**Kick-off: palm-sized quadcopter that flies both ways up**

Our toy range needs a radio-controlled mini quadcopter, a four-rotor drone for beginners who fly in living rooms and sports halls. It flies upright, rolls over in the air on command, and goes on flying on its back. We plan for 100,000 a year.

**Targets**
- Size: at most 190 mm across its widest diagonal and 45 mm high, to fit the range's packing tray.
- Flying mass: at most 50 g, cell included.
- Full thrust: at least 1.8 times the weight upright and 1.5 times on its back.
- Hovering time: at least 5 minutes on a full cell.
- Floor: it stands on a flat floor either way up, with all turning parts at least 3 mm clear.
- Walls: in level flight, no flat wall may touch a blade, whatever the heading.
- Falls: after a fall of 0.75 m onto a hard floor the cell is still shut in and the craft flies again.
- Heading: from 10 m away indoors, the pilot can see which way it points, and is warned when the cell runs low.
- Surroundings: indoors and dry.

**What it must work with**
- Our existing 2.4 GHz transmitter.
- The spare cell we already sell: lithium polymer, 3.7 V, 300 mAh, 32 × 20 × 7.5 mm with its protection board, 8.5 g, on two leads with a two-pole BT2.0 plug rated at 9 A. The user changes it without tools and charges it outside the craft on our USB lead.

Materials, processes and suppliers are open. Please come back with a layout, the pieces, how each is made and assembled, and a plain verdict on every target above.

---

**What flying on its back asks for**

The design comes out at 44 g, so it weighs 0.044 × 9.81 = 0.43 N. Full thrust must reach 1.8 × 0.43 / 4 = 0.19 N per rotor upright. Inverted, the same rotors push the other way, so every motor seat is loaded in both directions. The other load cases are a knock on the outermost parts and the 8.5 g cell coming down on whatever shuts it in.

**Decisions**

1. **Reverse the motors, not the blades.** Variable-pitch hubs would keep the motors turning one way, but need four actuators. At about 2 g each they take 44 g to 52 g, over the limit. I use brushed coreless motors, 7 × 20 mm and 3.35 g with the shaft, which run both ways, with an H-bridge for each. A blocked motor draws 3.7 V / 0.8 ohm = 4.6 A, so the bridge switches are rated at 8 A or more. As 17 W would soon overheat a blocked motor, the board measures each motor's current and switches all four off once one has drawn over half its blocked current for 0.3 s, until the throttle is back at zero. The processor works this limit out from the cell's voltage and the share of it that the motor is given: 2.3 A at full throttle, against the rated 1.5 A, and less below. A fixed 2 A would miss a motor blocked under 2 / 4.6 = 43% throttle, which still takes up to 2² × 0.8 = 3.2 W with no air from its propeller. Starting and reversing should take less time; a test with held and with reversing propellers must confirm both figures. Four motors at their rated 1.5 A draw 6 A, within the plug's 9 A and the cell's 25 × 0.3 = 7.5 A. Reversed at full speed, each would draw (3.7 + 2.5) / 0.8 = 7.8 A, or 31 A in all, so the firmware must brake the motors first and ramp them up within the cell's limit.

2. **Propellers of 55 mm without camber.** The blade section is the same either way up, so it pushes alike in both directions; the price is some efficiency upright. At equal speed, a 60 mm propeller of the same shape needs (60/55)^5 = 1.5 times the torque, which overloads the motor. A 45 mm one raises the ideal hover power by 55/45, or 22%. The motors stand on a 100 mm diagonal, so neighbouring shafts are 70.7 mm apart and the discs clear each other by 15.7 mm. The two propellers of each hand share a diagonal, so that the torques of the two pairs cancel.

3. **Guards that are also feet.** A full ring round each propeller, 2.3 mm thick on a 32 mm radius, weighs 0.88 g in ABS. Four add about 3 g over short bars and take the estimated thrust ratio from 1.9 to about 1.8, leaving no margin. Instead, a cranked stem from each pod carries a curved bar, 2.3 mm thick, with a 3.9 mm ball at each end. The eight balls top out at 39.45 mm and the hubs at 34.4 mm, so the inverted craft stands with 5 mm to spare. Upright, it stands on the rounded ends of the pods, with the belly 5.2 mm up.

4. **Two shells that close the arms round the wires.** An open frame with clipped-in motors would leave 16 motor and lamp wires in the arms exposed. Two ABS shells with 1 mm walls meet on a flat seam through the arms and pods. A lip, 0.8 mm high with 0.1 mm of play, locates them all round. Four screws outside the pods and four at the arms' roots hold each arm shut at both ends.

5. **Motors held against push and pull.** Three ribs and two cheeks in the lower pod grip the can over 6 mm, with 0.06 mm of interference. Inverted thrust presses it onto steps. Upright thrust pulls it towards the pod's roof, 0.2 mm above. Windows above and below let cooling air past.

6. **The cell under the belly, the board above a roof.** Loading from the tail needs an opening over 20 mm wide where the body has tapered to 15 mm, and the connector is in the way. So the bay opens downwards, with 0.4 mm of play round the cell's sides and ends. A 1 mm roof moulded into the lower shell keeps the cell off the board. A foam pad on the door pushes the cell up against this roof with about 107 mm² × 20 kPa = 2.1 N.

7. **A latch that a fingernail opens.** The door hangs on a 1.6 mm axle at the tail. At the front, a U-shaped spring 1.1 mm thick carries a 0.7 mm barb. The barb is hooked by 25 degrees, so that load on the door doesn't cam it off its ledge. Ribs on the door, 0.5 mm under the cell, take it in a hard landing.

8. **Lamps for heading.** There is a 3 mm LED under each arm, blue in front and red behind, and a 5 mm one in the nose. The processor watches the cell's voltage and blinks them when it is low.

**Making 100,000 a year**

- **Both shells and the door:** ABS, injection moulded in steel moulds and sprayed grey with the seats masked. Windows, vents, bay and latch open along the pull, so no slides are needed. At the guards the parting climbs to the middle of the bars. Separate guards would add four pieces and a joint where the stem is loaded.
- **Propellers:** PP, moulded in colour, one cavity shape for each hand. The parting follows the rounded blade edges.
- **Control board:** FR4, 0.8 mm, with all parts on top: processor, motion sensor, 2.4 GHz radio, bridges with current sensing, and lamp driver.
- **Cell pad:** soft self-adhesive polyurethane foam, die-cut.
- **Bought:** motors, cell with plug, matching cable socket, five LEDs, ten 1.2 × 5 mm thread-forming screws.

**Assembly: everything with a wire goes into the lower shell**

1. Stand the lower shell on its feet and press in the four motors.
2. Set in the five lamps.
3. Thread the socket's leads through the bay's roof, solder all leads to the board, fix it with two screws and lay the wires in the arms.
4. Fit and plug in a cell; test motors and lamps while the body is open.
5. Stick the pad to the door, lay its axle in the notches and latch it.
6. Put on the upper shell, which traps the axle and the lamps.
7. Drive four screws from above and four from below.
8. Press on the propellers, each hand on its own diagonal, and test both directions.

**Check against the brief**

| Target | Verdict |
|---|---|
| 190 mm across, 45 mm high | Met: 172.7 mm over opposite bars, 39.5 mm over the balls |
| 50 g | Met at 44 g as drawn; with rings about 47.5 g if nothing comes off elsewhere, plus bolt and thicker stems, so not shown for the finished craft until that is weighed |
| Thrust 1.8 upright, 1.5 inverted | To be tested. Estimate 1.9 either way, range 1.75 to 2.1; the low end misses the upright figure, as would 1.9 × 44/47.5 = 1.76 with 3.5 g of rings |
| 5 minutes | To be tested: 5.1 minutes at 12 W take 92% of the cell's 1.11 Wh, which leaves hardly any margin. A test flight must decide. With 3.5 g of rings, 5.1 × (44/47.5)^1.5 = 4.5 minutes, a miss |
| Turning parts 3 mm off the floor | Met: 5 mm inverted, 26 mm upright |
| No flat wall touches a blade | Met in level flight with unbent guards: at least 7.7 mm, nose-on |
| Fall of 0.75 m | Missed. The latch should hold about 30 N, which suits 0.3 to 0.4 m; a harder fall can spring or bend it. 0.75 m may take 30 × 0.75 / 0.3 = 75 N, so before release a nail-operated bolt must back up the latch, and bolt, axle and thicker guard stems must pass that drop with the craft still able to fly |
| Heading seen at 10 m, low-cell warning | To be tested, with firmware still to be written |
| Indoors and dry | Met: nothing is sealed, and air passes through the shells |
| Transmitter | To be tested: a radio is planned, but the board's circuit is still to be designed |
| Cell changed without tools | Met: nail latch, and a connector on a lead that draws out |
| 100,000 a year | Met in moulding: even at a minute a shot, 200,000 propellers of each hand take 3,333 of the year's 8,760 hours |

**Weak spots**

- The guard stems are slender to save mass. I estimate that they yield at about 14 N from above but only 2.5 N sideways, so a hard hit can whiten one. A fall of 0.75 m brings 0.43 × 0.75 = 0.32 J, which a stem at 14 N takes only by giving 23 mm, and that bends it for good. The stems must become thicker, which the model doesn't show yet.
- The bars keep off flat walls, not fingers or table corners. For fingers I don't accept that and call it missed: before release each propeller must get a closed ring at blade height after all, fitted after the upper shell, which it would otherwise bar. The bars must stay as feet, so the rings add 4 × 0.88 = 3.5 g; that and the weight of the bolt and thicker stems must come off elsewhere, and whether it can is still open. So is the ring's joint to the stem, which stands in its way at blade height. The model still lacks the rings, the bolt and these weight savings.
- I estimate that the open door starts to yield at about 1.5 N on its tip if forced past its stop. A hand easily does that, so its neck must be thickened, or the axle made to snap out unharmed.
- The propeller bores are stretched by 4% and will relax; their grip needs an ageing test.

design.py (build123d, millimetres) builds the pieces and their assembly, and ends with product, the parts list, where each made piece names the folder of its shop programs. Its other words: bodies: what moves as one, the first standing still; joins: how the copies of a body hold; joints: a tree, each at 0 in the pose drawn; after: joints that move first; holds_by: the pair that keeps a setting, or hand, or load; lifted: off the floor for this move; stops: copies that meet at the end of a range; cables: drawn only; order: each copy with the way it comes from, and how far; show: about six seconds of the product at work; comes_out: pulls right out; limbs: a latch, tab or flap that bends as part of its piece; yearly: how many are made in a year; spec: the ratings, loads, sizes and flows of such a product; turn: leaves its place by turning.

FILE: design.py
from functools import cache
from math import atan2, comb, copysign, cos, radians, sin, tan

from build123d import *


# Airframe: the nose points along +x, and the two shells meet at SEAM.
DIAGONAL, SEAM, WALL, RIB, DRAFT, RIB_DRAFT = 100, 17, 1, 0.9, 1.5, 0.6
NOSE_X, TAIL_X, HALF_W = 32.2, -33, 17.9
PLAN = [(NOSE_X, 0), (31.2, 6), (28.3, 10.5), (21, 13.7), (9, 16.7), (-7, HALF_W), (-21, 15.1), (-30.6, 7.5), (TAIL_X, 0)]
# Control levels of the body's curves: height over the seam, nose, tail, half width.
DOME = [(0, NOSE_X, TAIL_X, HALF_W), (6, 31.8, -32.7, 17.6), (10.3, 30, -32.5, 17), (11.6, 19.5, -22, 9.6), (11.7, 0, -8, 1.8)]
BELLY = [(0, NOSE_X, TAIL_X, HALF_W), (-3.2, 30, -32.7, 17.7), (-8, 15.5, -28, 16.8), (-11.5, 21, -24, 17.6), (-11.8, 8, -15, 8)]
CANOPY = [(7.8, 0), (9.2, 3.4), (12.3, 5.3), (17.3, 5.9), (22, 5.8), (24.2, 6.6), (24, 8.5), (21.2, 10.9),
          (15.4, 13.8), (8, 15.5), (-6.5, 16.4), (-15.2, 15.4), (-23, 12.4), (-29, 6.8), (-31.2, 0)]
CANOPY_STEP = 0.3
VENT, VENTS, FIRST_VENT, VENT_STEP, VENT_DEPTH = (1.1, 2), 3, Vector(7.8, 14), Vector(2, -0.6), 8
TAIL_VENT = [(-27.5, 8.1), (-24.8, 8.2), (-21.6, 10.9), (-23.9, 11.2)]
NOSE_NOTCH = (9.8, 4.4)  # under the nose lamp
ARM_LENGTH, ARM_TIP_R, ARM_ROOT_R, ARM_SWEEP, BLEND, POD_BLEND = 36, 2.6, 6.8, 3, 0.6, 0.3
LIP_T, LIP_H, PLAY, SHUT_DRAFT = 0.45, 0.8, 0.1, 3  # the stepped rim, all round body, arms and pods

# Pods, each drawn about its motor's axis with +x outward.
POD_D, POD_TOP, ROOF_RISE, ROOF_HOLE_R, CUP_H, CUP_FLOOR, FOOT_R = 10.5, 26.5, 0.5, 2.6, 8, 3.9, 1.8
WINDOWS, WINDOW_W, WINDOW_DEPTH, TOP_WINDOW_Z, TOP_WINDOW_R, CUP_WINDOW_Z, CUP_WINDOW_R = 4, 2.3, 3, 21.7, 3.6, 11.4, 3.3
LUG_X, LUG_D, LUG_H, LUG_FLOOR, RECESS_D = 6.6, 4, 2.7, 1.3, 2.5
DUCT_X, DUCT_W, DUCT_Z = 7.4, 3.4, 5.9
LEAD_WAY, SEAT_R, CUP_CORE_R = (5.5, 4.1), 2.6, 2  # reach and floor of the leads' way from under the motor

# Guards, each in one piece with its pod's cup
BAR_R, BAR_Z, BAR_D, BAR_ARC, BALL_D = 35.2, 37.5, 2.3, 52, 3.9
STEM_TOP = [(5.3, SEAM), (8, 14.4), (18, 14.4), (28.2, 23.2), (33.4, 35.1), (33.9, BAR_Z)]
STEM_UNDER = [(36.1, BAR_Z), (36.1, 36), (27.1, 10.9), (8, 8.2), (3.5, 4.6)]
KNEE_R, ROOT_W, GUSSET_W, GUSSET_H = 4.5, 5.4, 9.4, 4
STEM_ROOT_T, STEM_T = 2.4, 1.3

# Propellers: radius, width seen from above, blade angle (for a pitch of about 28) and thickness.
BLADE = [(1.4, 2.2, 40, 1), (4.5, 4.4, 32, 0.9), (8, 6.5, 25, 0.85), (12, 7.6, 19, 0.8), (16, 7.5, 15.5, 0.8), (20, 6.5, 13, 0.75),
         (24, 4.6, 11, 0.75), (27.5, 2, 10, 0.6)]
BLADE_EDGE = 0.15  # where the mould parts, on the round edges of an oval section
HUB_D, HUB_H, HUB_Z, BLADE_Z, HUB_BAND = 4.3, 8.1, 26.3, 4.4, 3
BORE_D, BORE_GRIP, BORE_MOUTH = 0.96, 2, 0.4  # guides the motor's standard smooth 1 mm shaft and grips its end
ROTOR_ANGLES, HANDS = (9, 37, 37, 6), (1, -1, 1, -1)  # hand 1 turns anticlockwise in upright flight

# Bought units
MOTOR_D, MOTOR_L, MOTOR_Z, MOTOR_GRIP, GRIP_L = 7, 20, 5.3, 0.06, 6  # the cup's ribs are so much narrower than a standard 7 x 20 can
LEAD_IN, LEAD_IN_ANGLE = 1, 20
CAP_H, SHAFT_D, SHAFT_OUT, LEAD_X, LEAD_Y = 1.8, 1, 5, -1.2, 0.7
CELL, CELL_FRONT, CELL_Z, BAY_PLAY = (32, 20, 7.5), 12.5, 9, 0.4  # standard 752030 pouch and its protection board
PLUG_NOSE, PLUG_HEAD, SOCKET, POLE_PITCH = (4.8, 3.5, 2), (6, 4, 3.2), (6, 7, 3.2), 2.4  # standard two-pole BT2.0 connector
PLUG_AT = (-24, 1.5, 14.8)  # in its pocket behind the cell
ARM_LAMP_D, ARM_LAMP_X, ARM_LAMP_Z, NOSE_LAMP_D, NOSE_LAMP_X = 3, -14.7, 15.9, 5, 24.2
FLANGE_T, FLANGE_RIM, LEG_L, LEG_PITCH = 1, 0.4, 4, 2.5  # standard round LEDs
POST, POST_TOP = (1, 1.8), 20.8
SCREW_D, SCREW_L, HEAD_D, HEAD_H, PILOT_D, CLEAR_D = 1.2, 5, 2.3, 1, 0.86, 1.4  # the pilot at its floor; 0.91 in the middle of the thread
MOTOR_WIRE, LAMP_WIRE, CELL_WIRE, ARM_MOUTH_X, CELL_LEAD_Y = 0.6, 0.4, 1.1, -28, 7.3

# Inside the body
BOARD_TAIL, BOARD_NOSE, BOARD_W, BOARD_T, BOARD_R, BOARD_Z = -24.5, 22.5, 23, 0.8, 3, 22.2
BOARD_SCREWS, BOARD_RESTS, REST_D = [(-15.5, 3), (14, -3)], [(-2, 10.2), (-2, -10.2)], 1.6
ARM_SCREW_X, BOSS_D, TIP_ROOM, WELL_D, SPIGOT, WELL_Z = -23, 2.8, 0.55, 4.7, 1, 14.8
MOTOR_PAD_X, LAMP_PAD_X, PAD_Y, PAD_PITCH = 9.5, 15, 9.9, 2  # solder holes
TAB, RELIEF_D, RELIEF_HOLES = (8, 8), 1.3, [(-26, 1.2), (-26, -1.2)]  # the socket's leads are threaded through
SUPPLY_PADS, NOSE_PADS = [(-22.4, 0), (-19.4, 0)], [(12.4, 3.9), (14.4, 3.9)]  # plus, minus

# The cell's bay opens under the belly. Its door hangs on an axle at the tail and has a U-shaped latch in front.
BAY_FRONT, BAY_SIDE, NECK_W, DOOR_T, DOOR_GAP = CELL_FRONT + BAY_PLAY, CELL[1] / 2 + BAY_PLAY, 4, 1.1, 0.2
BAY_TAIL = [(-22.5, BAY_SIDE), (-26.2, 8.6), (-27.2, 5.8), (-27.2, NECK_W / 2 + DOOR_GAP), (TAIL_X - 2, NECK_W / 2 + DOOR_GAP)]
HINGE_X, HINGE_Z, AXLE_D, AXLE_L, DOOR_SWING, SWING_ROOM = -30, 16.1, 1.6, 7.4, 92, 1.1
LATCH_X, LATCH_L, LATCH_W, LEDGE_Z, NAIL_ROOM = 15.2, 4, 8, 10.2, 4
BARB, BARB_H, BARB_LAND, BARB_ANGLE = 0.7, 2.6, 0.5, 25  # hooked, so that its tip bears on the ledge and a load on the door doesn't cam it off
BARB_PLAY, LATCH_PLAY = 0.2, 0.3  # over the ledge and under the roof: the tip dips as the latch bends
RIM_Z, DOOR_RIB_PITCH, POCKET_L, PARTITION_Z, LEAD_WINDOW = 8.5, 6.6, 11.4, 12, (4.2, 1.8)
FLOOR_SLOT, FLOOR_SLOT_PITCH = (7, 1.6), (10, 14)
CELL_PAD, CELL_PAD_R = (22, 5, 4), 2  # between the door's ribs

POD_R, FLOOR, MOTOR_TOP, CELL_X = POD_D / 2, SEAM + BELLY[-1][0], MOTOR_Z + MOTOR_L, CELL_FRONT - CELL[0] / 2
POD_CEILING = MOTOR_TOP + 2 * PLAY  # a long can doesn't hold the seam open
BAY_TOP, BOARD_TOP, LEDGE_X = CELL_Z + CELL[2], BOARD_Z + BOARD_T, LATCH_X + LATCH_L / 2 + DOOR_GAP
BARB_Z, LATCH_TOP = LEDGE_Z + BARB_PLAY, BAY_TOP - LATCH_PLAY
CORNERS = [(1, 1), (-1, 1), (-1, -1), (1, -1)]
PODS = [Rot(0, 0, 45 + 90 * k) * Pos(DIAGONAL / 2, 0, 0) for k in range(4)]
ARMS = [pod * Rot(0, 0, ARM_SWEEP * sx * sy) for pod, (sx, sy) in zip(PODS, CORNERS)]
ARM_SCREWS = [place * Pos(ARM_SCREW_X, 0) for place in ARMS]
MOTOR_PADS = [[(sx * MOTOR_PAD_X + sy * way * PAD_PITCH / 2, sy * PAD_Y) for way in (-hand, hand)] for (sx, sy), hand in zip(CORNERS, HANDS)]  # red, blue
LAMP_PADS = [[(sx * (LAMP_PAD_X + way * PAD_PITCH / 2), sy * PAD_Y) for way in (-1, 1)] for sx, sy in CORNERS]
NOSE = Plane((NOSE_LAMP_X, 0, SEAM), x_dir=(0, 1, 0), z_dir=(1, 0, 0))
UP, DOWN = (Align.CENTER, Align.CENTER, Align.MIN), (Align.CENTER, Align.CENTER, Align.MAX)
OUTWARD = (Align.MIN, Align.CENTER)


def level(z):
    return Plane.XY.offset(z)


def pod_r(z):
    return POD_R - abs(z - SEAM) * tan(radians(DRAFT))


def rib(length, width, tip, root, corner=0, angle=RIB_DRAFT):
    """A rib, or the steel that forms a window: this size at height tip, wider by the draft at height root."""
    with BuildPart() as form:
        with BuildSketch(level(tip)):
            Rectangle(length, width)
        extrude(amount=root - tip)
        draft(form.faces().filter_by(Plane.XY, reverse=True), level(tip), copysign(angle, tip - root))
        if corner:
            fillet(form.edges().filter_by(Plane.XY, reverse=True), corner)
    return form.part


def boss(d, tip, root, angle=DRAFT):
    """The same, but round."""
    with BuildPart() as form, Locations(level(tip) if root > tip else -level(tip)):
        Cone(d / 2, d / 2 + abs(root - tip) * tan(radians(angle)), abs(root - tip), align=UP)
    return form.part


def outline(nose, tail, half, z):
    """The body's plan, stretched to these sizes."""
    plan = Edge.make_spline([Vector(p) for p in PLAN], [Vector(0, 1), Vector(0, -1)], scale=False)
    long = (nose - tail) / (NOSE_X - TAIL_X)
    left = plan.transform_geometry(Matrix([[long, 0, 0, nose - long * NOSE_X], [0, half / HALF_W, 0, 0], [0, 0, 1, z]]))
    return Wire([left, left.mirror(Plane.XZ)])


def hull(levels, inset=0, steps=12):
    """Dome or belly: outlines that follow Bezier curves of the levels, lofted. inset moves the skin inward."""
    weights = [[comb(4, i) * (k / steps) ** i * (1 - k / steps) ** (4 - i) for i in range(5)] for k in range(steps + 1)]
    rows = [[sum(w * v for w, v in zip(weight, column)) for column in zip(*levels)] for weight in weights]
    sections = []
    for k, (z, nose, tail, half) in enumerate(rows):
        rise, *runs = [abs(b - a) for a, b in zip(rows[max(k - 1, 0)], rows[min(k + 1, steps)])]
        steep, flat = atan2(min(runs), rise), atan2(max(runs), rise)
        side, drop = [inset * f((flat + steep) / 2) / cos((flat - steep) / 2) for f in (cos, sin)]
        sections.append(outline(nose - side, tail + side, half - side, SEAM + copysign(abs(z) - drop, z) if k else SEAM))
    return Solid.make_loft(sections)


def step(inset, height):
    """All that lies so far inside the seam's outline: the lower shell's lip, or its room in the upper shell."""
    tip, root = ARM_TIP_R - inset, ARM_ROOT_R - inset
    with BuildPart() as form:
        with BuildSketch(level(SEAM)):
            add(Face(outline(NOSE_X - inset, TAIL_X + inset, HALF_W - inset, 0)))
            with Locations(*ARMS):
                Polygon((0, -tip), (0, tip), (-ARM_LENGTH, root), (-ARM_LENGTH, -root), align=None)
                Circle(POD_R - inset)
        extrude(amount=height)
    return form.part


def arm(keep, inset=0):
    """The upper or lower half of a conical arm."""
    with BuildPart() as form:
        with Locations(Plane((0, 0, SEAM), x_dir=(0, 0, -1 if keep == Keep.TOP else 1), z_dir=(-1, 0, 0))):
            Cone(ARM_TIP_R - inset, ARM_ROOT_R - inset, ARM_LENGTH, align=UP)
        split(bisect_by=level(SEAM), keep=keep)
    return form.part


def airframe(rows, pod, keep):
    """Half of the body, arms and pods as one solid, blended where they meet."""
    with BuildPart() as form:
        add(hull(rows))
        for parts, blend in (([place * arm(keep) for place in ARMS], BLEND), ([place * pod() for place in PODS], POD_BLEND)):
            before, added = form.part, add(parts)
            fillet([e for e in new_edges(before, added, combined=form.part) if abs(e.center().Z - SEAM) > PLAY], blend)
    return form.part


def cup(inset=0):
    """The bullet-nosed lower half of a pod."""
    with BuildPart() as form:
        with BuildSketch(Plane.XZ):
            with BuildLine():
                foot, waist = (FOOT_R - inset / 2, inset), (pod_r(CUP_H) - inset, CUP_H)
                side = Line((POD_R - inset, SEAM), waist)
                Spline(waist, foot, tangents=[side % 1, (-1, -0.6)])
                Polyline(foot, (0, inset), (0, SEAM), side @ 0)
            make_face()
        revolve(axis=Axis.Z)
    return form.part


def duct(inset=0):
    """Takes the motor's leads from the cup up into the arm."""
    with BuildPart() as form:
        with Locations((-DUCT_X / 2, 0)):
            add(rib(DUCT_X - 2 * inset, DUCT_W - 2 * inset, DUCT_Z + inset, SEAM, 0.6))
        fillet(form.edges().group_by(Axis.Z)[0], 0.4)
    return form.part


def guard():
    """A cranked stem that grows out of the cup, and a curved bar with two balls. Its root is the boss for the pod's screw."""
    (inner, bottom), flare = STEM_UNDER[-1], STEM_TOP[1][0]
    with BuildPart() as form:
        with BuildSketch(level(bottom)):  # the stem from above, flared at its root
            Polygon((inner, 0), (BAR_R + 2, 0), (BAR_R + 2, STEM_T / 2), (flare + 0.1, STEM_ROOT_T / 2), (inner, ROOT_W / 2), align=None)
            mirror(about=Plane.XZ)
        extrude(amount=BAR_Z, dir=(0, 0, 1))
        draft(form.faces().filter_by(Plane.XY, reverse=True), level(bottom), -RIB_DRAFT)
        with BuildSketch(Plane.XZ) as side:
            Polygon((0, SEAM), *STEM_TOP, *STEM_UNDER, (0, CUP_H), align=None)
            fillet([side.vertices().sort_by_distance(p)[0] for p in (*STEM_TOP[1:4], STEM_UNDER[2])], KNEE_R)
        extrude(amount=ROOT_W, both=True, mode=Mode.INTERSECT)
        with Locations((LUG_X, 0, SEAM)):
            Cylinder(RECESS_D / 2, 3, align=DOWN)
        for z, x, size in ((BAR_Z - 0.5, BAR_R - 0.2, (1.4, GUSSET_W)), (BAR_Z - GUSSET_H, BAR_R - 0.5, (0.7, STEM_T))):
            with BuildSketch(level(z)), Locations((x, 0)):
                Rectangle(*size)
        loft()
        with BuildSketch(Plane.XZ.rotated((0, 0, -BAR_ARC / 2))), Locations((BAR_R, BAR_Z)):
            add(Face(Wire.make_circle(BAR_D / 2)), rotation=90)
        revolve(axis=Axis.Z, revolution_arc=BAR_ARC)
        with Locations((0, 0, BAR_Z)), PolarLocations(BAR_R, 2, -BAR_ARC / 2, BAR_ARC, endpoint=True):
            Sphere(BALL_D / 2)
    return form.part


def upper_pod():
    with BuildPart() as window:
        add(rib(WINDOW_DEPTH, WINDOW_W, TOP_WINDOW_Z, POD_TOP + 1, 1))
        fillet(window.edges().group_by(Axis.Z)[0], 0.85)
    with BuildPart() as pod:
        with BuildSketch(Plane.XZ.rotated((0, 0, 45))) as side:
            with BuildLine():
                rim, hole = (pod_r(POD_TOP), POD_TOP), (ROOF_HOLE_R, POD_TOP + ROOF_RISE)
                Polyline(hole, (ROOF_HOLE_R, MOTOR_TOP - 1), (0, MOTOR_TOP - 1), (0, SEAM), (POD_R, SEAM), rim)
                RadiusArc(hole, rim, 10)
            make_face()
            fillet(side.vertices().sort_by_distance(rim)[0], 0.4)
        revolve(axis=Axis.Z)
        with PolarLocations(TOP_WINDOW_R + WINDOW_DEPTH / 2, WINDOWS):
            add(window.part, mode=Mode.SUBTRACT)
        with Locations((LUG_X, 0)):
            add(boss(LUG_D, SEAM + LUG_H, SEAM))
            add(boss(RECESS_D, SEAM + LUG_FLOOR, SEAM + LUG_H), mode=Mode.SUBTRACT)
            Hole(CLEAR_D / 2, POD_TOP)
    return pod.part


def upper_pod_room():
    """Four ribs with a lead-in centre the can's top, and cooling air passes between them."""
    with BuildPart() as room:
        with Locations((0, 0, SEAM)):
            Cone(POD_R - WALL, pod_r(POD_CEILING) - WALL, POD_CEILING - SEAM, align=UP)
        with PolarLocations(MOTOR_D / 2, WINDOWS, 180 / WINDOWS):
            add(rib(3, RIB, SEAM, POD_CEILING), mode=Mode.SUBTRACT)
        add(boss(MOTOR_D, POD_CEILING, SEAM, RIB_DRAFT))
        add(boss(MOTOR_D, SEAM + LIP_H + LEAD_IN, SEAM + LIP_H, LEAD_IN_ANGLE))
    return room.part


@cache
def lower_pod():
    with BuildPart() as pod:
        add(cup())
        add(duct())
        add(guard())
        with PolarLocations(CUP_WINDOW_R + WINDOW_DEPTH / 2, WINDOWS, 180 / WINDOWS):
            add(rib(WINDOW_DEPTH, WINDOW_W - 0.3, CUP_WINDOW_Z, 0, 0.95), mode=Mode.SUBTRACT)
    return pod.part


def lower_pod_room():
    """Three ribs and the duct's two cheeks grip the can, and their steps seat it.
    The leads lie in an open channel between the cheeks, and can be seen through a small window under the duct."""
    reach, floor = LEAD_WAY
    with BuildPart() as room:
        add(cup(WALL))
        split(bisect_by=level(CUP_FLOOR))
        add(rib(2 * POD_R, RIB, SEAM - LEAD_IN, 0), mode=Mode.SUBTRACT)
        add(rib(RIB, 2 * POD_R, SEAM - LEAD_IN, 0), mode=Mode.SUBTRACT)
        with Locations((-POD_R, 0)):
            add(rib(POD_R, DUCT_W - 4 * PLAY, CUP_WINDOW_Z + 2, 0), mode=Mode.SUBTRACT)
        with Locations((0, 0, MOTOR_Z)):
            Cylinder((MOTOR_D - MOTOR_GRIP) / 2, GRIP_L, align=UP)
        add(boss(MOTOR_D - MOTOR_GRIP, MOTOR_Z + GRIP_L, SEAM, RIB_DRAFT))
        add(boss(MOTOR_D - MOTOR_GRIP, SEAM - 2 * LEAD_IN, SEAM - LEAD_IN, LEAD_IN_ANGLE))
        add(boss(2 * SEAT_R, CUP_FLOOR, MOTOR_Z))
        add(boss(2 * CUP_CORE_R, 1.3 * WALL, CUP_FLOOR))
        add(duct(RIB))
        with Locations((-reach / 2, 0)):
            add(rib(reach, DUCT_W - 2 * RIB - PLAY, floor, DUCT_Z + 2 * WALL))
    return room.part


def hollow(rows, pod_room, keep):
    """The room in half of the body, arms and pods; two notched ribs take the nose lamp's flange between them, and a third keys its flat."""
    far, turned = SEAM + rows[-1][0], (0, 0, -90 if keep == Keep.TOP else 90)
    with BuildPart() as room:
        add(hull(rows, WALL))
        add([place * arm(keep, WALL) for place in ARMS])
        add([place * pod_room() for place in PODS])
        if keep == Keep.TOP:
            add(step(WALL - LIP_T - PLAY, LIP_H + PLAY))
        else:
            extrude(room.faces().sort_by(Axis.Z)[-1], 2 * LIP_H)
        with Locations((NOSE_LAMP_X + FLANGE_T / 2, 0)):
            with GridLocations(FLANGE_T + 2 * PLAY + RIB, 0, 2, 1):
                add(rib(RIB, NOSE_LAMP_D + 3 * WALL, SEAM, far), mode=Mode.SUBTRACT)
            with Locations((0, -(NOSE_LAMP_D + RIB) / 2 - 1.5 * PLAY)):
                add(rib(FLANGE_T + RIB, RIB, SEAM, far), mode=Mode.SUBTRACT)
        with Locations(NOSE):
            Cylinder(NOSE_LAMP_D / 2 + PLAY, 10, align=UP, rotation=turned)
            Cylinder(NOSE_LAMP_D / 2 - 0.5, 4, rotation=turned)
    return room.part


def bay(grow=0, top=BAY_TOP):
    """The room for latch, cell, connector and the door's neck, grown all round."""
    side = [(LEDGE_X, LATCH_W / 2 + WALL), (BAY_FRONT, LATCH_W / 2 + WALL), (BAY_FRONT, BAY_SIDE), *BAY_TAIL]
    with BuildPart() as form:
        with BuildSketch(level(top)) as plan:
            Polygon(*side, *[(x, -y) for x, y in side[::-1]], align=None)
            fillet(plan.vertices(), 1.2)
            offset(amount=grow)
        extrude(amount=top - FLOOR + 1, dir=(0, 0, -1))
        draft(form.faces().filter_by(lambda face: abs(face.normal_at().Z) < 0.5), level(top), RIB_DRAFT)
    return form.part


def pilot(head_z, way, mouth):
    """The hole for a screw whose head bears at head_z and that points up (1) or down (-1)."""
    with BuildPart() as hole:
        add(boss(PILOT_D, head_z + way * (SCREW_L + TIP_ROOM), mouth, RIB_DRAFT))
        add(boss(PILOT_D, mouth + way * 0.3, mouth, 30))
    return hole.part


def lamp_post():
    """Comes down between an arm lamp's legs and keeps its flange on the seat."""
    with BuildPart() as post, Locations((ARM_LAMP_X, 0)):
        add(rib(*POST, ARM_LAMP_Z + 2 * PLAY, POST_TOP))
    return post.part

@cache
def upper_skin():
    with BuildPart() as skin:
        add(hull(DOME, -CANOPY_STEP))
        with BuildSketch(level(SEAM + WALL)):
            with BuildLine():
                Spline(*CANOPY[::-1], *[(x, -y) for x, y in CANOPY[1:-1]], periodic=True)
            make_face()
        extrude(amount=15, mode=Mode.INTERSECT)
        add(airframe(DOME, upper_pod, Keep.TOP))
        with BuildSketch(level(SEAM + DOME[-1][0])):
            with Locations([FIRST_VENT + VENT_STEP * k for k in range(VENTS)]):
                Rectangle(*VENT)
            Polygon(*TAIL_VENT, align=None)
            mirror(about=Plane.XZ)
        extrude(amount=VENT_DEPTH, dir=(0, 0, -1), taper=RIB_DRAFT, mode=Mode.SUBTRACT)
        with Locations(*ARM_SCREWS):  # spigots, which locate the lower shell
            add(boss(BOSS_D - PLAY, SEAM - SPIGOT, SEAM))
        add([place * lamp_post() for place in ARMS])
    return skin.part


@cache
def upper_room():
    with BuildPart() as room:
        add(hollow(DOME, upper_pod_room, Keep.TOP))
        with Locations(*ARM_SCREWS):
            add(boss(BOSS_D, SEAM, SEAM + ARM_ROOT_R, RIB_DRAFT), mode=Mode.SUBTRACT)
            add(pilot(WELL_Z, 1, SEAM - SPIGOT))
        with Locations((HINGE_X, 0)):  # keeps the door's axle in its notch
            add(rib(RIB, AXLE_L - 2 * PLAY, SEAM, SEAM + DOME[-1][0]), mode=Mode.SUBTRACT)
        add([place * lamp_post() for place in ARMS], mode=Mode.SUBTRACT)
    return room.part


def board_posts():
    """Two screw bosses and two rests on the bay's roof."""
    return [Pos(*at) * boss(d, BOARD_Z, BAY_TOP + WALL) for d, places in ((BOSS_D, BOARD_SCREWS), (REST_D, BOARD_RESTS)) for at in places]

@cache
def lower_skin():
    with BuildPart() as skin:
        add(airframe(BELLY, lower_pod, Keep.BOTTOM))
        add(step(WALL - LIP_T, LIP_H))
        add(board_posts())
        add(bay(), mode=Mode.SUBTRACT)
        with Locations((CELL_FRONT - CELL[0] - BAY_PLAY - RIB / 2, 0)):  # parts the cell from the connector's pocket
            add(rib(RIB, POCKET_L + 3 * RIB, PARTITION_Z, BAY_TOP))
        with Locations((PLUG_AT[0], 0)), GridLocations(SOCKET[0], POCKET_L + RIB, 2, 2):  # the pocket's corners; the leads leave between them
            add(rib(SOCKET[0] - LEAD_WINDOW[0] - 2 * PLAY, RIB, PARTITION_Z + WALL, BAY_TOP))
        with Locations((LEDGE_X, 0)):  # where a finger nail reaches the latch
            add(rib(2 * NAIL_ROOM, LATCH_W, LEDGE_Z - RIB, FLOOR), mode=Mode.SUBTRACT)
        with Locations(*[place * Pos(ARM_LAMP_X, 0, ARM_LAMP_Z) for place in ARMS]):
            Cylinder(ARM_LAMP_D / 2 + PLAY, 5, align=DOWN, mode=Mode.SUBTRACT)
        with Locations(*ARM_SCREWS):
            add(boss(RECESS_D + 2 * PLAY, WELL_Z, FLOOR), mode=Mode.SUBTRACT)
            Hole(CLEAR_D / 2)
        with Locations((NOSE_X, 0)):
            add(rib(*NOSE_NOTCH, SEAM, FLOOR, 1.8), mode=Mode.SUBTRACT)
    return skin.part


@cache
def lower_room():
    roof, notch = BAY_TOP + WALL, (AXLE_D + 2 * PLAY, AXLE_L + 4 * PLAY)
    with BuildPart() as bearing:
        add(rib(*notch, HINGE_Z - notch[0] / 2, roof + 1))
        fillet(bearing.edges().group_by(Axis.Z)[0].filter_by(Axis.Y), AXLE_D / 2)
    with BuildPart() as room:
        add(hollow(BELLY, lower_pod_room, Keep.BOTTOM))
        add([bay(RIB, roof), *board_posts()], mode=Mode.SUBTRACT)
        with Locations(*BOARD_SCREWS):
            add(pilot(BOARD_TOP, -1, BOARD_Z))
        with Locations(*[pod * Pos(LUG_X, 0) for pod in PODS]):
            add(pilot(SEAM + LUG_FLOOR, -1, SEAM))
        with Locations((LEDGE_X + NAIL_ROOM / 2, 0)):  # the ledge that the latch's barb rests on
            add(rib(NAIL_ROOM + RIB, LATCH_W + 2 * RIB, LEDGE_Z, FLOOR), mode=Mode.SUBTRACT)
            with Locations((-NAIL_ROOM / 4, 0)):
                add(rib(NAIL_ROOM / 2 + 2 * PLAY, LATCH_W + 2 * PLAY, LEDGE_Z, roof + 1, angle=SHUT_DRAFT))
        with Locations((HINGE_X, 0)):  # cheeks with a notch for the door's axle
            add(rib(5, notch[1] + 2 * RIB, roof, FLOOR), mode=Mode.SUBTRACT)
            add(bearing.part)
            with Locations((-1, 0)):
                add(rib(6, NECK_W + 3 * DOOR_GAP, HINGE_Z, roof + 1, angle=SHUT_DRAFT))
        with Locations((PLUG_AT[0], -CELL_LEAD_Y)):  # the socket's leads pass the roof here
            add(rib(*LEAD_WINDOW, BAY_TOP, roof + 1, 0.8, SHUT_DRAFT))
        with Locations(*ARM_SCREWS):  # screw wells, with seats for the spigots
            add(boss(WELL_D, SEAM, SEAM - ARM_ROOT_R), mode=Mode.SUBTRACT)
            add(boss(BOSS_D + PLAY, SEAM - SPIGOT, SEAM))
        with Locations(*[place * Pos(ARM_LAMP_X, 0, ARM_LAMP_Z - FLANGE_T) for place in ARMS]):  # lamp seats, with a key for the flat
            Box(ARM_LAMP_D + 2 * (PLAY + RIB), 2 * ARM_ROOT_R, 3, align=DOWN, mode=Mode.SUBTRACT)
            with Locations((-(ARM_LAMP_D + RIB) / 2 - PLAY, 0)):
                Box(RIB, 2 * ARM_ROOT_R, FLANGE_T, align=UP, mode=Mode.SUBTRACT)
    return room.part


def make_upper_shell():
    with BuildPart() as shell:
        add(upper_skin())
        add(upper_room(), mode=Mode.SUBTRACT)
    return shell.part


def make_lower_shell():
    with BuildPart() as shell:
        add(lower_skin())
        add(lower_room(), mode=Mode.SUBTRACT)
    return shell.part


def latch(inset=0):
    """The outside of the door's U-spring, or its inside."""
    height = LATCH_TOP - inset - FLOOR
    with BuildPart() as form:
        with BuildSketch(Plane.XZ) as side:
            with Locations((LATCH_X, FLOOR)):
                Trapezoid(LATCH_L - 2 * inset, height, 90 - RIB_DRAFT, align=UP[1:])
            fillet(side.vertices().group_by(Axis.Y)[-1], LATCH_L / 2 - inset - 0.2)
            if not inset:
                with Locations((LEDGE_X, BARB_Z)):
                    Polygon((-1, (1 + BARB) * tan(radians(BARB_ANGLE))), (BARB, 0), (BARB, BARB_LAND), (-0.5, BARB_H), align=None)
        extrude(amount=LATCH_W, both=True)
        with Locations((LATCH_X, 0)):
            add(rib(2 * LATCH_L, LATCH_W - 1, BAY_TOP, FLOOR, angle=SHUT_DRAFT), mode=Mode.INTERSECT)
    return form.part


def make_door():
    """A strip of the belly. Two rims and two ribs from tail to latch bear the cell in a landing, and a spine keeps the connector in its pocket."""
    back, front, spine_z = HINGE_X - AXLE_D / 2, LATCH_X - LATCH_L / 2 + DOOR_T / 2, PLUG_AT[2] - SOCKET[2] / 2 - PLAY
    with BuildPart() as room:
        add(hull(BELLY, DOOR_T))
        with GridLocations(0, 2 * (BAY_SIDE - DOOR_GAP), 1, 2):
            add(rib(2 * CELL[0], 2 * DOOR_T, RIM_Z, FLOOR), mode=Mode.SUBTRACT)
        with GridLocations(0, DOOR_RIB_PITCH, 1, 2):
            add(rib(2 * CELL[0], WALL, RIM_Z, FLOOR), mode=Mode.SUBTRACT)
        with BuildSketch(Plane.XZ):  # the neck rises to the axle
            Polygon((back - 1, HINGE_Z), (back - 1, FLOOR), (BAY_TAIL[-2][0] + 2, FLOOR), (back + AXLE_D, HINGE_Z), align=None)
        extrude(amount=NECK_W, both=True, mode=Mode.SUBTRACT)
        with Locations((PLUG_AT[0] - 2, 0)):
            add(rib(SOCKET[0], DOOR_T, spine_z, FLOOR), mode=Mode.SUBTRACT)
    with BuildPart() as door:
        add(bay(-DOOR_GAP, HINGE_Z))
        add(Pos(SWING_ROOM, 0) * bay(-DOOR_GAP, HINGE_Z), mode=Mode.INTERSECT)
        with Locations(((back + front) / 2, 0)):
            Box(front - back, 2 * HALF_W, SEAM, align=UP, mode=Mode.INTERSECT)
        add(room.part, mode=Mode.SUBTRACT)
        add(latch())
        add(latch(DOOR_T), mode=Mode.SUBTRACT)
        with Locations((HINGE_X, 0, HINGE_Z)):
            Cylinder(AXLE_D / 2, AXLE_L, rotation=(90, 0, 0))
        add(hull(BELLY), mode=Mode.INTERSECT)
        with BuildSketch(level(FLOOR)), Locations((CELL_X, 0)), GridLocations(*FLOOR_SLOT_PITCH, 2, 2):
            SlotOverall(*FLOOR_SLOT)
        extrude(amount=2 * DOOR_T, mode=Mode.SUBTRACT)
    return door.part


def propeller(hand):
    """Two blades without camber, which push either way; hand 1 lifts when it turns anticlockwise."""
    with BuildPart() as blade:
        for r, width, angle, t in BLADE:
            y, z, thick = width / 2, hand * width / 2 * tan(radians(angle)), t / cos(radians(angle))
            with BuildSketch(Plane((r, 0, BLADE_Z), x_dir=(0, 1, 0), z_dir=(1, 0, 0))):
                with BuildLine():
                    edge, belly = BLADE_EDGE / 2, (4 * thick - BLADE_EDGE) / 6
                    for s in (1, -1):
                        Bezier([(s * u * y, s * (u * z + v)) for u, v in ((1, edge), (1, belly), (-1, belly), (-1, edge))])
                        Line((-s * y, s * (edge - z)), (-s * y, -s * (z + edge)))
                make_face()
        loft()
    with BuildPart() as rotor:
        with BuildSketch(Plane.XZ) as hub:
            r, end_r = HUB_D / 2, HUB_D / 2 - 0.05
            Polygon((0, 0), (end_r, 0), (r, BLADE_Z - HUB_BAND / 2), (r, BLADE_Z + HUB_BAND / 2), (end_r, HUB_H), (0, HUB_H), align=None)
            fillet(hub.vertices().sort_by_distance((end_r, HUB_H))[0], 1.9)
        revolve(axis=Axis.Z)
        with PolarLocations(0, 2):
            add(blade.part)
        depth = MOTOR_TOP + SHAFT_OUT - HUB_Z
        with BuildSketch(Plane.XZ):
            Polygon((0, 0), (SHAFT_D / 2 + BORE_MOUTH / 2, 0), (SHAFT_D / 2, BORE_MOUTH), (SHAFT_D / 2, depth - BORE_GRIP - 0.2),
                    (BORE_D / 2, depth - BORE_GRIP), (BORE_D / 2, depth), (0, depth), align=None)
        revolve(axis=Axis.Z, mode=Mode.SUBTRACT)
    return rotor.part


def make_right_propeller():
    return propeller(1)


def make_left_propeller():
    return propeller(-1)


def make_control_board():
    with BuildPart() as board:
        with BuildSketch() as plan:
            with Locations((BOARD_TAIL, 0)):
                RectangleRounded(BOARD_NOSE - BOARD_TAIL, BOARD_W, BOARD_R, align=OUTWARD)
                Rectangle(*TAB)
            fillet(plan.vertices().filter_by_position(Axis.Y, -TAB[1] / 2, TAB[1] / 2), 1)
            with Locations(*RELIEF_HOLES):
                Circle(RELIEF_D / 2, mode=Mode.SUBTRACT)
            with Locations(*BOARD_SCREWS):
                Circle(CLEAR_D / 2, mode=Mode.SUBTRACT)
        extrude(amount=BOARD_T)
    return board.part


def make_cell_pad():
    """Soft open-cell polyurethane, 20 kPa at its squeeze of 30%: keeps the cell against the bay's roof with 2 N."""
    with BuildPart() as pad:
        with BuildSketch():
            RectangleRounded(*CELL_PAD[:2], CELL_PAD_R)
        extrude(amount=CELL_PAD[2])
    return pad.part


def make_motor():
    with BuildPart() as can:
        Cylinder(MOTOR_D / 2, MOTOR_L, align=UP)
        fillet(can.edges().filter_by(GeomType.CIRCLE), 0.3)
        with Locations((0, 0, CAP_H)):
            Cylinder(1.2, MOTOR_L - CAP_H + 0.5, align=UP)
            Cylinder(SHAFT_D / 2 + 0.02, MOTOR_L, align=UP, mode=Mode.SUBTRACT)
        with Locations((LEAD_X, LEAD_Y), (LEAD_X, -LEAD_Y)):
            Cylinder(0.4, 0.3, align=DOWN)
    return can.part


def make_motor_shaft():
    with BuildPart() as shaft, Locations((0, 0, CAP_H + 0.05)):
        Cylinder(SHAFT_D / 2, MOTOR_L + SHAFT_OUT - CAP_H - 0.05, align=UP)
        chamfer(shaft.edges().sort_by(Axis.Z)[-1], 0.1)
    return shaft.part


def make_cell():
    with BuildPart() as cell:
        Box(*CELL, align=UP)
        fillet(cell.edges(), 1.5)
    return cell.part


def make_cell_plug():
    with BuildPart() as plug:
        for size, way in ((PLUG_NOSE, -1), (PLUG_HEAD, 1)):
            with Locations((0, way * size[1] / 2)):
                Box(*size)
    return plug.part


def make_lead_socket():
    with BuildPart() as socket:
        with Locations((0, -SOCKET[1] / 2)):
            Box(*SOCKET)
        Box(PLUG_NOSE[0] + PLAY, 2 * PLUG_NOSE[1], PLUG_NOSE[2] + PLAY, mode=Mode.SUBTRACT)
    return socket.part


def make_lamp(d):
    with BuildPart() as lamp:
        Cylinder(d / 2, 1.72 * d, align=UP)
        fillet(lamp.edges().sort_by(Axis.Z)[-1], 0.49 * d)
        Cylinder(d / 2 + FLANGE_RIM, FLANGE_T, align=UP)
        split(bisect_by=Plane.YZ.offset(-d / 2 - 0.01))  # the flat that marks the cathode
        with GridLocations(LEG_PITCH, 0, 2, 1):
            Box(0.5, 0.5, LEG_L, align=DOWN)
    return lamp.part


def make_screw():
    with BuildPart() as screw:
        Cylinder(HEAD_D / 2, HEAD_H, align=UP)
        fillet(screw.edges().sort_by(Axis.Z)[-1], 0.4)
        Cylinder(SCREW_D / 2, SCREW_L, align=DOWN)
        chamfer(screw.edges().sort_by(Axis.Z)[0], 0.4)
        with BuildSketch(level(HEAD_H)):
            Rectangle(1.3, 0.3)
            Rectangle(0.3, 1.3)
        extrude(amount=-0.6, mode=Mode.SUBTRACT)
    return screw.part


def wire(d, colour, *points):
    return {"d": d, "finish": f"{colour} plastic", "through": list(points)}


def via(point, way, place=Location(), body="frame"):
    at = (place * Pos(*point)).position
    return [body, list(at), list(((place * Pos(*point) * Pos(*way)).position - at).normalized())]


def wiring():
    """Two wires from each motor, each lamp and the socket to the board. Those in the arms lie inside the lip, on both sides of the screw wells.
    The four motors are alike, so the leads of the two that turn anticlockwise cross under the board.
    The leads of socket and cell lie in loops, so that they can be drawn out."""
    up, down, inward, left, right, low, high = (0, 0, 1), (0, 0, -1), (-1, 0, 0), (0, 1, 0), (0, -1, 0), SEAM - 0.7, SEAM + 1.2
    wires = []
    for k, (pod, place, (sx, sy)) in enumerate(zip(PODS, ARMS, CORNERS)):
        to_pad = lambda x, y, z: [via((x + sx * 0.3, y + sy * 1.4, z), (-sx * 0.4, -sy, 0.5)), via((x, y, BOARD_Z), up)]
        for s, colour, pad in zip((-1, 1), ("red", "blue"), MOTOR_PADS[k]):
            wires.append(wire(MOTOR_WIRE, colour, via((LEAD_X, s * LEAD_Y, MOTOR_Z - 0.3), down, pod), via((-2.6, s * 0.35, MOTOR_Z - 0.7), inward, pod),
                              via((-4.2, s * 0.35, MOTOR_Z + 0.5), (-0.3, 0, 1), pod), via((-5, s * 0.35, SEAM - 4), up, pod),
                              via((-8, s * 0.8, low), inward, place), via((ARM_LAMP_X, s * 1.3, low), inward, place),
                              via((ARM_SCREW_X, s * 2.9, low), inward, place), via((ARM_MOUTH_X, s * 2, low + 1), inward, place), *to_pad(*pad, high + 0.6 + s * 0.5)))
        for s, colour, pad in zip((1, -1), ("red", "black"), LAMP_PADS[k]):
            side, leg, joint = s * sx * sy, ARM_LAMP_X + s * LEG_PITCH / 2, ARM_LAMP_Z + 0.65 * LEG_L
            wires.append(wire(LAMP_WIRE, colour, via((leg, side * 0.25, joint), (0, side, 0), place),
                              via((leg - 1, side * 1.3, joint), inward, place), via((ARM_SCREW_X, side * 2, high), inward, place),
                              via((ARM_MOUTH_X, side * 0.6, high + 0.5), inward, place), *to_pad(*pad, high + 1.6)))
    for s, colour, lamp_pad, pad, hole in zip((1, -1), ("red", "black"), NOSE_PADS, SUPPLY_PADS, RELIEF_HOLES):
        wires.append(wire(LAMP_WIRE, colour, via((NOSE_LAMP_X - LEG_L, s * LEG_PITCH / 2, SEAM), (-1, 0, 1)),
                          via((LEDGE_X, lamp_pad[1] + s * 0.4 - 1, high + 1), inward), via((*lamp_pad, BOARD_Z), up)))
        x, y, z, tail, under = PLUG_AT[0] + s * POLE_PITCH / 2, *PLUG_AT[1:], CELL_FRONT - CELL[0], PARTITION_Z - 1.3 + s * 0.6
        wires.append(wire(CELL_WIRE, colour, via((tail, -CELL_LEAD_Y, under), inward, body="cell"), via((tail - 1.8, -4, under), left, body="cell"),
                          via((tail - 1.8, 4, under), left, body="plug"), via((x + 0.6, CELL_LEAD_Y + 0.2, z - 1.3), up, body="plug"),
                          via((x, y + PLUG_HEAD[1], z), right, body="plug")))
        wires.append(wire(CELL_WIRE, colour, via((*pad, BOARD_TOP), up), via((pad[0] - 2, hole[1], BOARD_TOP + 1.8), inward), via((*hole, BOARD_TOP), down),
                          via((*hole, BOARD_Z), down), via((x, 6, high + 1.8), left), via((x, 6, high + 0.2), right), via((x, -5.5, high + 0.4), right),
                          via((x, -CELL_LEAD_Y - 0.2, BAY_TOP + WALL / 2), down), via((x, y - SOCKET[1], z), left, body="socket")))
    return wires


if __name__ == "__main__":
    motor, shaft, screw = make_motor(), make_motor_shaft(), make_screw()
    right, left, arm_lamp = make_right_propeller(), make_left_propeller(), make_lamp(ARM_LAMP_D)
    hubs = [pod * Pos(0, 0, HUB_Z) * Rot(0, 0, angle) for pod, angle in zip(PODS, ROTOR_ANGLES)]
    lamps = [place * Pos(ARM_LAMP_X, 0, ARM_LAMP_Z) * Rot(180, 0, 0) for place in ARMS]
    assembly = Compound(children=[
        Location() * make_upper_shell(),  # Upper shell-1
        Location() * make_lower_shell(),  # Lower shell-1
        Location() * make_door(),  # Door-1
        *[hub * right for hub in hubs[::2]],  # Right propeller
        *[hub * left for hub in hubs[1::2]],  # Left propeller
        *[pod * Pos(0, 0, MOTOR_Z) * motor for pod in PODS],  # Motor
        *[pod * Pos(0, 0, MOTOR_Z) * shaft for pod in PODS],  # Motor shaft
        Pos(0, 0, BOARD_Z) * make_control_board(),  # Control board-1
        Pos(CELL_X, 0, FLOOR + DOOR_T) * make_cell_pad(),  # Cell pad-1
        Pos(CELL_X, 0, CELL_Z) * make_cell(),  # Cell-1
        Pos(PLUG_AT) * make_cell_plug(),  # Cell plug-1
        Pos(PLUG_AT) * make_lead_socket(),  # Lead socket-1
        *[lamps[k] * arm_lamp for k in (0, 3)],  # Front lamp
        *[lamps[k] * arm_lamp for k in (1, 2)],  # Rear lamp
        NOSE.location * make_lamp(NOSE_LAMP_D),  # Nose lamp-1
        *[pod * Pos(LUG_X, 0, SEAM + LUG_FLOOR) * screw for pod in PODS],  # Screw
        *[Pos(x, y, BOARD_TOP) * screw for x, y in BOARD_SCREWS],  # Screw
        *[place * Pos(0, 0, WELL_Z) * Rot(180, 0, 0) * screw for place in ARM_SCREWS],  # Screw
    ])

GREY, SMOKE = "#6f726e metallic paint", "#23231f plastic"
MOTOR = "coreless DC motor 7 x 20, 3.7 V 1.5 A, 45000 rpm free, 0.8 ohm, shaft 1 x 5, brushes for both directions, clockwise with red on plus"
PACK = "lithium polymer cell 752030, 3.7 V 300 mAh 25C, with protection board and two leads"
FOUR, ABOVE, BELOW, ACROSS = (1, 2, 3, 4), [0, 0, 1], [0, 0, -1], [0, 1, 0]
HINGE, UNLATCHED, DRAWN, UNPLUGGED = [HINGE_X, 0, HINGE_Z], 8, 15, PLUG_NOSE[1] + 0.5
PROPELLERS = ["Right propeller-1", "Left propeller-1", "Right propeller-2", "Left propeller-2"]
ARM_LAMPS = ["Front lamp-1", "Front lamp-2", "Rear lamp-1", "Rear lamp-2"]
product = {
    "name": "Mini quadcopter",
    "yearly": 100000,

    "pieces": {
        "Upper shell": {"folder": "upper_shell", "material": "ABS", "finish": GREY},
        "Lower shell": {"folder": "lower_shell", "material": "ABS", "finish": GREY},
        "Door": {"folder": "door", "material": "ABS", "finish": GREY},
        "Right propeller": {"folder": "right_propeller", "material": "PP", "finish": SMOKE},
        "Left propeller": {"folder": "left_propeller", "material": "PP", "finish": SMOKE},
        "Control board": {"folder": "control_board", "material": "FR4", "finish": "green plastic"},
        "Cell pad": {"folder": "cell_pad", "material": "foam", "finish": "black foam"},
        "Motor": {"bought": MOTOR, "material": "steel", "finish": "nickel", "grams": 3.2},
        "Motor shaft": {"bought": MOTOR, "material": "steel", "finish": "steel", "grams": 0.15},
        "Cell": {"bought": PACK, "finish": "silver plastic", "grams": 8.5},
        "Cell plug": {"bought": "BT2.0 two-pole plug, 9 A", "material": "PA6", "finish": "white plastic", "grams": 0.15},  # comes soldered on the cell's leads
        "Lead socket": {"bought": "BT2.0 two-pole cable socket, 9 A", "material": "PA6", "finish": "white plastic", "grams": 0.2},
        "Front lamp": {"bought": "LED 3", "finish": "clear"},
        "Rear lamp": {"bought": "LED 3", "finish": "clear"},
        "Nose lamp": {"bought": "LED 5", "finish": "clear"},
        "Screw": {"bought": f"TAPPING {SCREW_D}x{SCREW_L}"},
    },
    "bodies": {"frame": ["Lower shell-1"], "door": ["Door-1", "Cell pad-1"], "cell": ["Cell-1"], "plug": ["Cell plug-1"], "socket": ["Lead socket-1"],
               **{f"rotor {k}": [f"Motor shaft-{k}", name] for k, name in zip(FOUR, PROPELLERS)}},
    "joins": [
        *[[f"Motor-{k}", "Lower shell-1", "press"] for k in FOUR],
        *[[name, f"Motor shaft-{k}", "press"] for k, name in zip(FOUR, PROPELLERS)],
        ["Cell pad-1", "Door-1", "glue"],
    ],

    "joints": [
        *[{"name": f"spin {k}", "type": "hinge", "on": "frame", "moves": f"rotor {k}", "at": list((pod * Pos(0, 0, MOTOR_TOP)).position), "axis": ABOVE}
          for k, pod in zip(FOUR, PODS)],
        {"name": "open door", "type": "hinge", "on": "frame", "moves": "door", "at": HINGE, "axis": ACROSS, "range": [0, DOOR_SWING],
         "after": {"latch": UNLATCHED}, "holds_by": ["latch", "Lower shell-1"], "lifted": True},
        {"name": "draw lead", "type": "slide", "on": "frame", "moves": "socket", "at": PLUG_AT, "axis": BELOW, "range": [0, DRAWN],
         "comes_out": True, "after": {"open door": DOOR_SWING}, "lifted": True},
        # The plug stays in by the grip of its contacts, which aren't drawn
        {"name": "unplug", "type": "slide", "on": "socket", "moves": "plug", "at": PLUG_AT, "axis": ACROSS, "range": [0, UNPLUGGED],
         "comes_out": True, "after": {"open door": DOOR_SWING, "draw lead": DRAWN}, "lifted": True},
        {"name": "change cell", "type": "slide", "on": "frame", "moves": "cell", "at": [CELL_X, 0, CELL_Z], "axis": BELOW, "range": [0, DRAWN],
         "comes_out": True, "after": {"open door": DOOR_SWING}, "holds_by": ["Cell pad-1", "Cell-1"], "lifted": True},  # once the door is open, it drops into the hand
    ],
    "limbs": [{"name": "latch", "of": "Door-1", "box": [[LATCH_X, -LATCH_W, FLOOR], [LEDGE_X + 1, LATCH_W, BAY_TOP]],
               "at": [LATCH_X + LATCH_L / 4, 0, LATCH_TOP - 0.6], "axis": ACROSS, "range": [0, UNLATCHED]}],
    "stops": [{"joint": "open door", "at": 0, "between": ["Door-1", "Lower shell-1"]},
              {"joint": "open door", "at": DOOR_SWING, "between": ["Door-1", "Upper shell-1"]},
              {"joint": "change cell", "at": 0, "between": ["Cell-1", "Lower shell-1"]},
              {"joint": "draw lead", "at": 0, "between": ["Lead socket-1", "Lower shell-1"]},
              {"joint": "unplug", "at": 0, "between": ["Lead socket-1", "Cell plug-1"]}],
    "cables": wiring(),
    "order": [  # all that has a wire goes into the lower shell, which stands on its feet
        {"put": ["Lower shell-1"]},
        *[{"put": [f"Motor-{k}", f"Motor shaft-{k}"], "from": ABOVE, "travel": 25} for k in FOUR],
        {"put": [*ARM_LAMPS, "Nose lamp-1"], "from": ABOVE, "travel": 20},
        {"put": ["Control board-1"], "from": ABOVE, "travel": 25},
        {"put": ["Screw-5", "Screw-6"], "from": ABOVE, "travel": 25},
        {"put": ["Cell-1"], "from": BELOW, "travel": 25},  # for a test of motors and lamps while the body is open
        {"group": "connector", "steps": [{"put": ["Lead socket-1"]}, {"put": ["Cell plug-1"], "from": ACROSS, "travel": 10}]},
        {"put": ["@connector"], "from": BELOW, "travel": 25},  # the socket has hung from the board by its leads since that was soldered
        {"group": "door", "steps": [{"put": ["Door-1"]}, {"put": ["Cell pad-1"], "from": ABOVE, "travel": 20}]},
        {"put": ["@door"], "turn": {"at": HINGE, "axis": ACROSS, "angle": 90}, "path": [[0, 0, 3], [-20, 0, 0]]},
        {"put": ["Upper shell-1"], "from": ABOVE, "travel": 30},
        {"put": [f"Screw-{k}" for k in FOUR], "from": ABOVE, "travel": 25},
        {"put": [f"Screw-{k + 6}" for k in FOUR], "from": BELOW, "travel": 25},
        {"put": PROPELLERS, "from": ABOVE, "travel": 20},
    ],
    "show": [
        {"light": True, "seconds": 0.8},
        {"move": {f"spin {k}": 1800 * hand for k, hand in zip(FOUR, HANDS)}, "seconds": 2.6, "steady": True},
        {"move": {f"spin {k}": 0 for k in FOUR}, "seconds": 2.6, "steady": True},
    ],
    "spec": {"volts": 3.7, "watts": 12, "run_hours": 0.085, "grams": 44},  # hovering; the cell is taken out to be charged
}
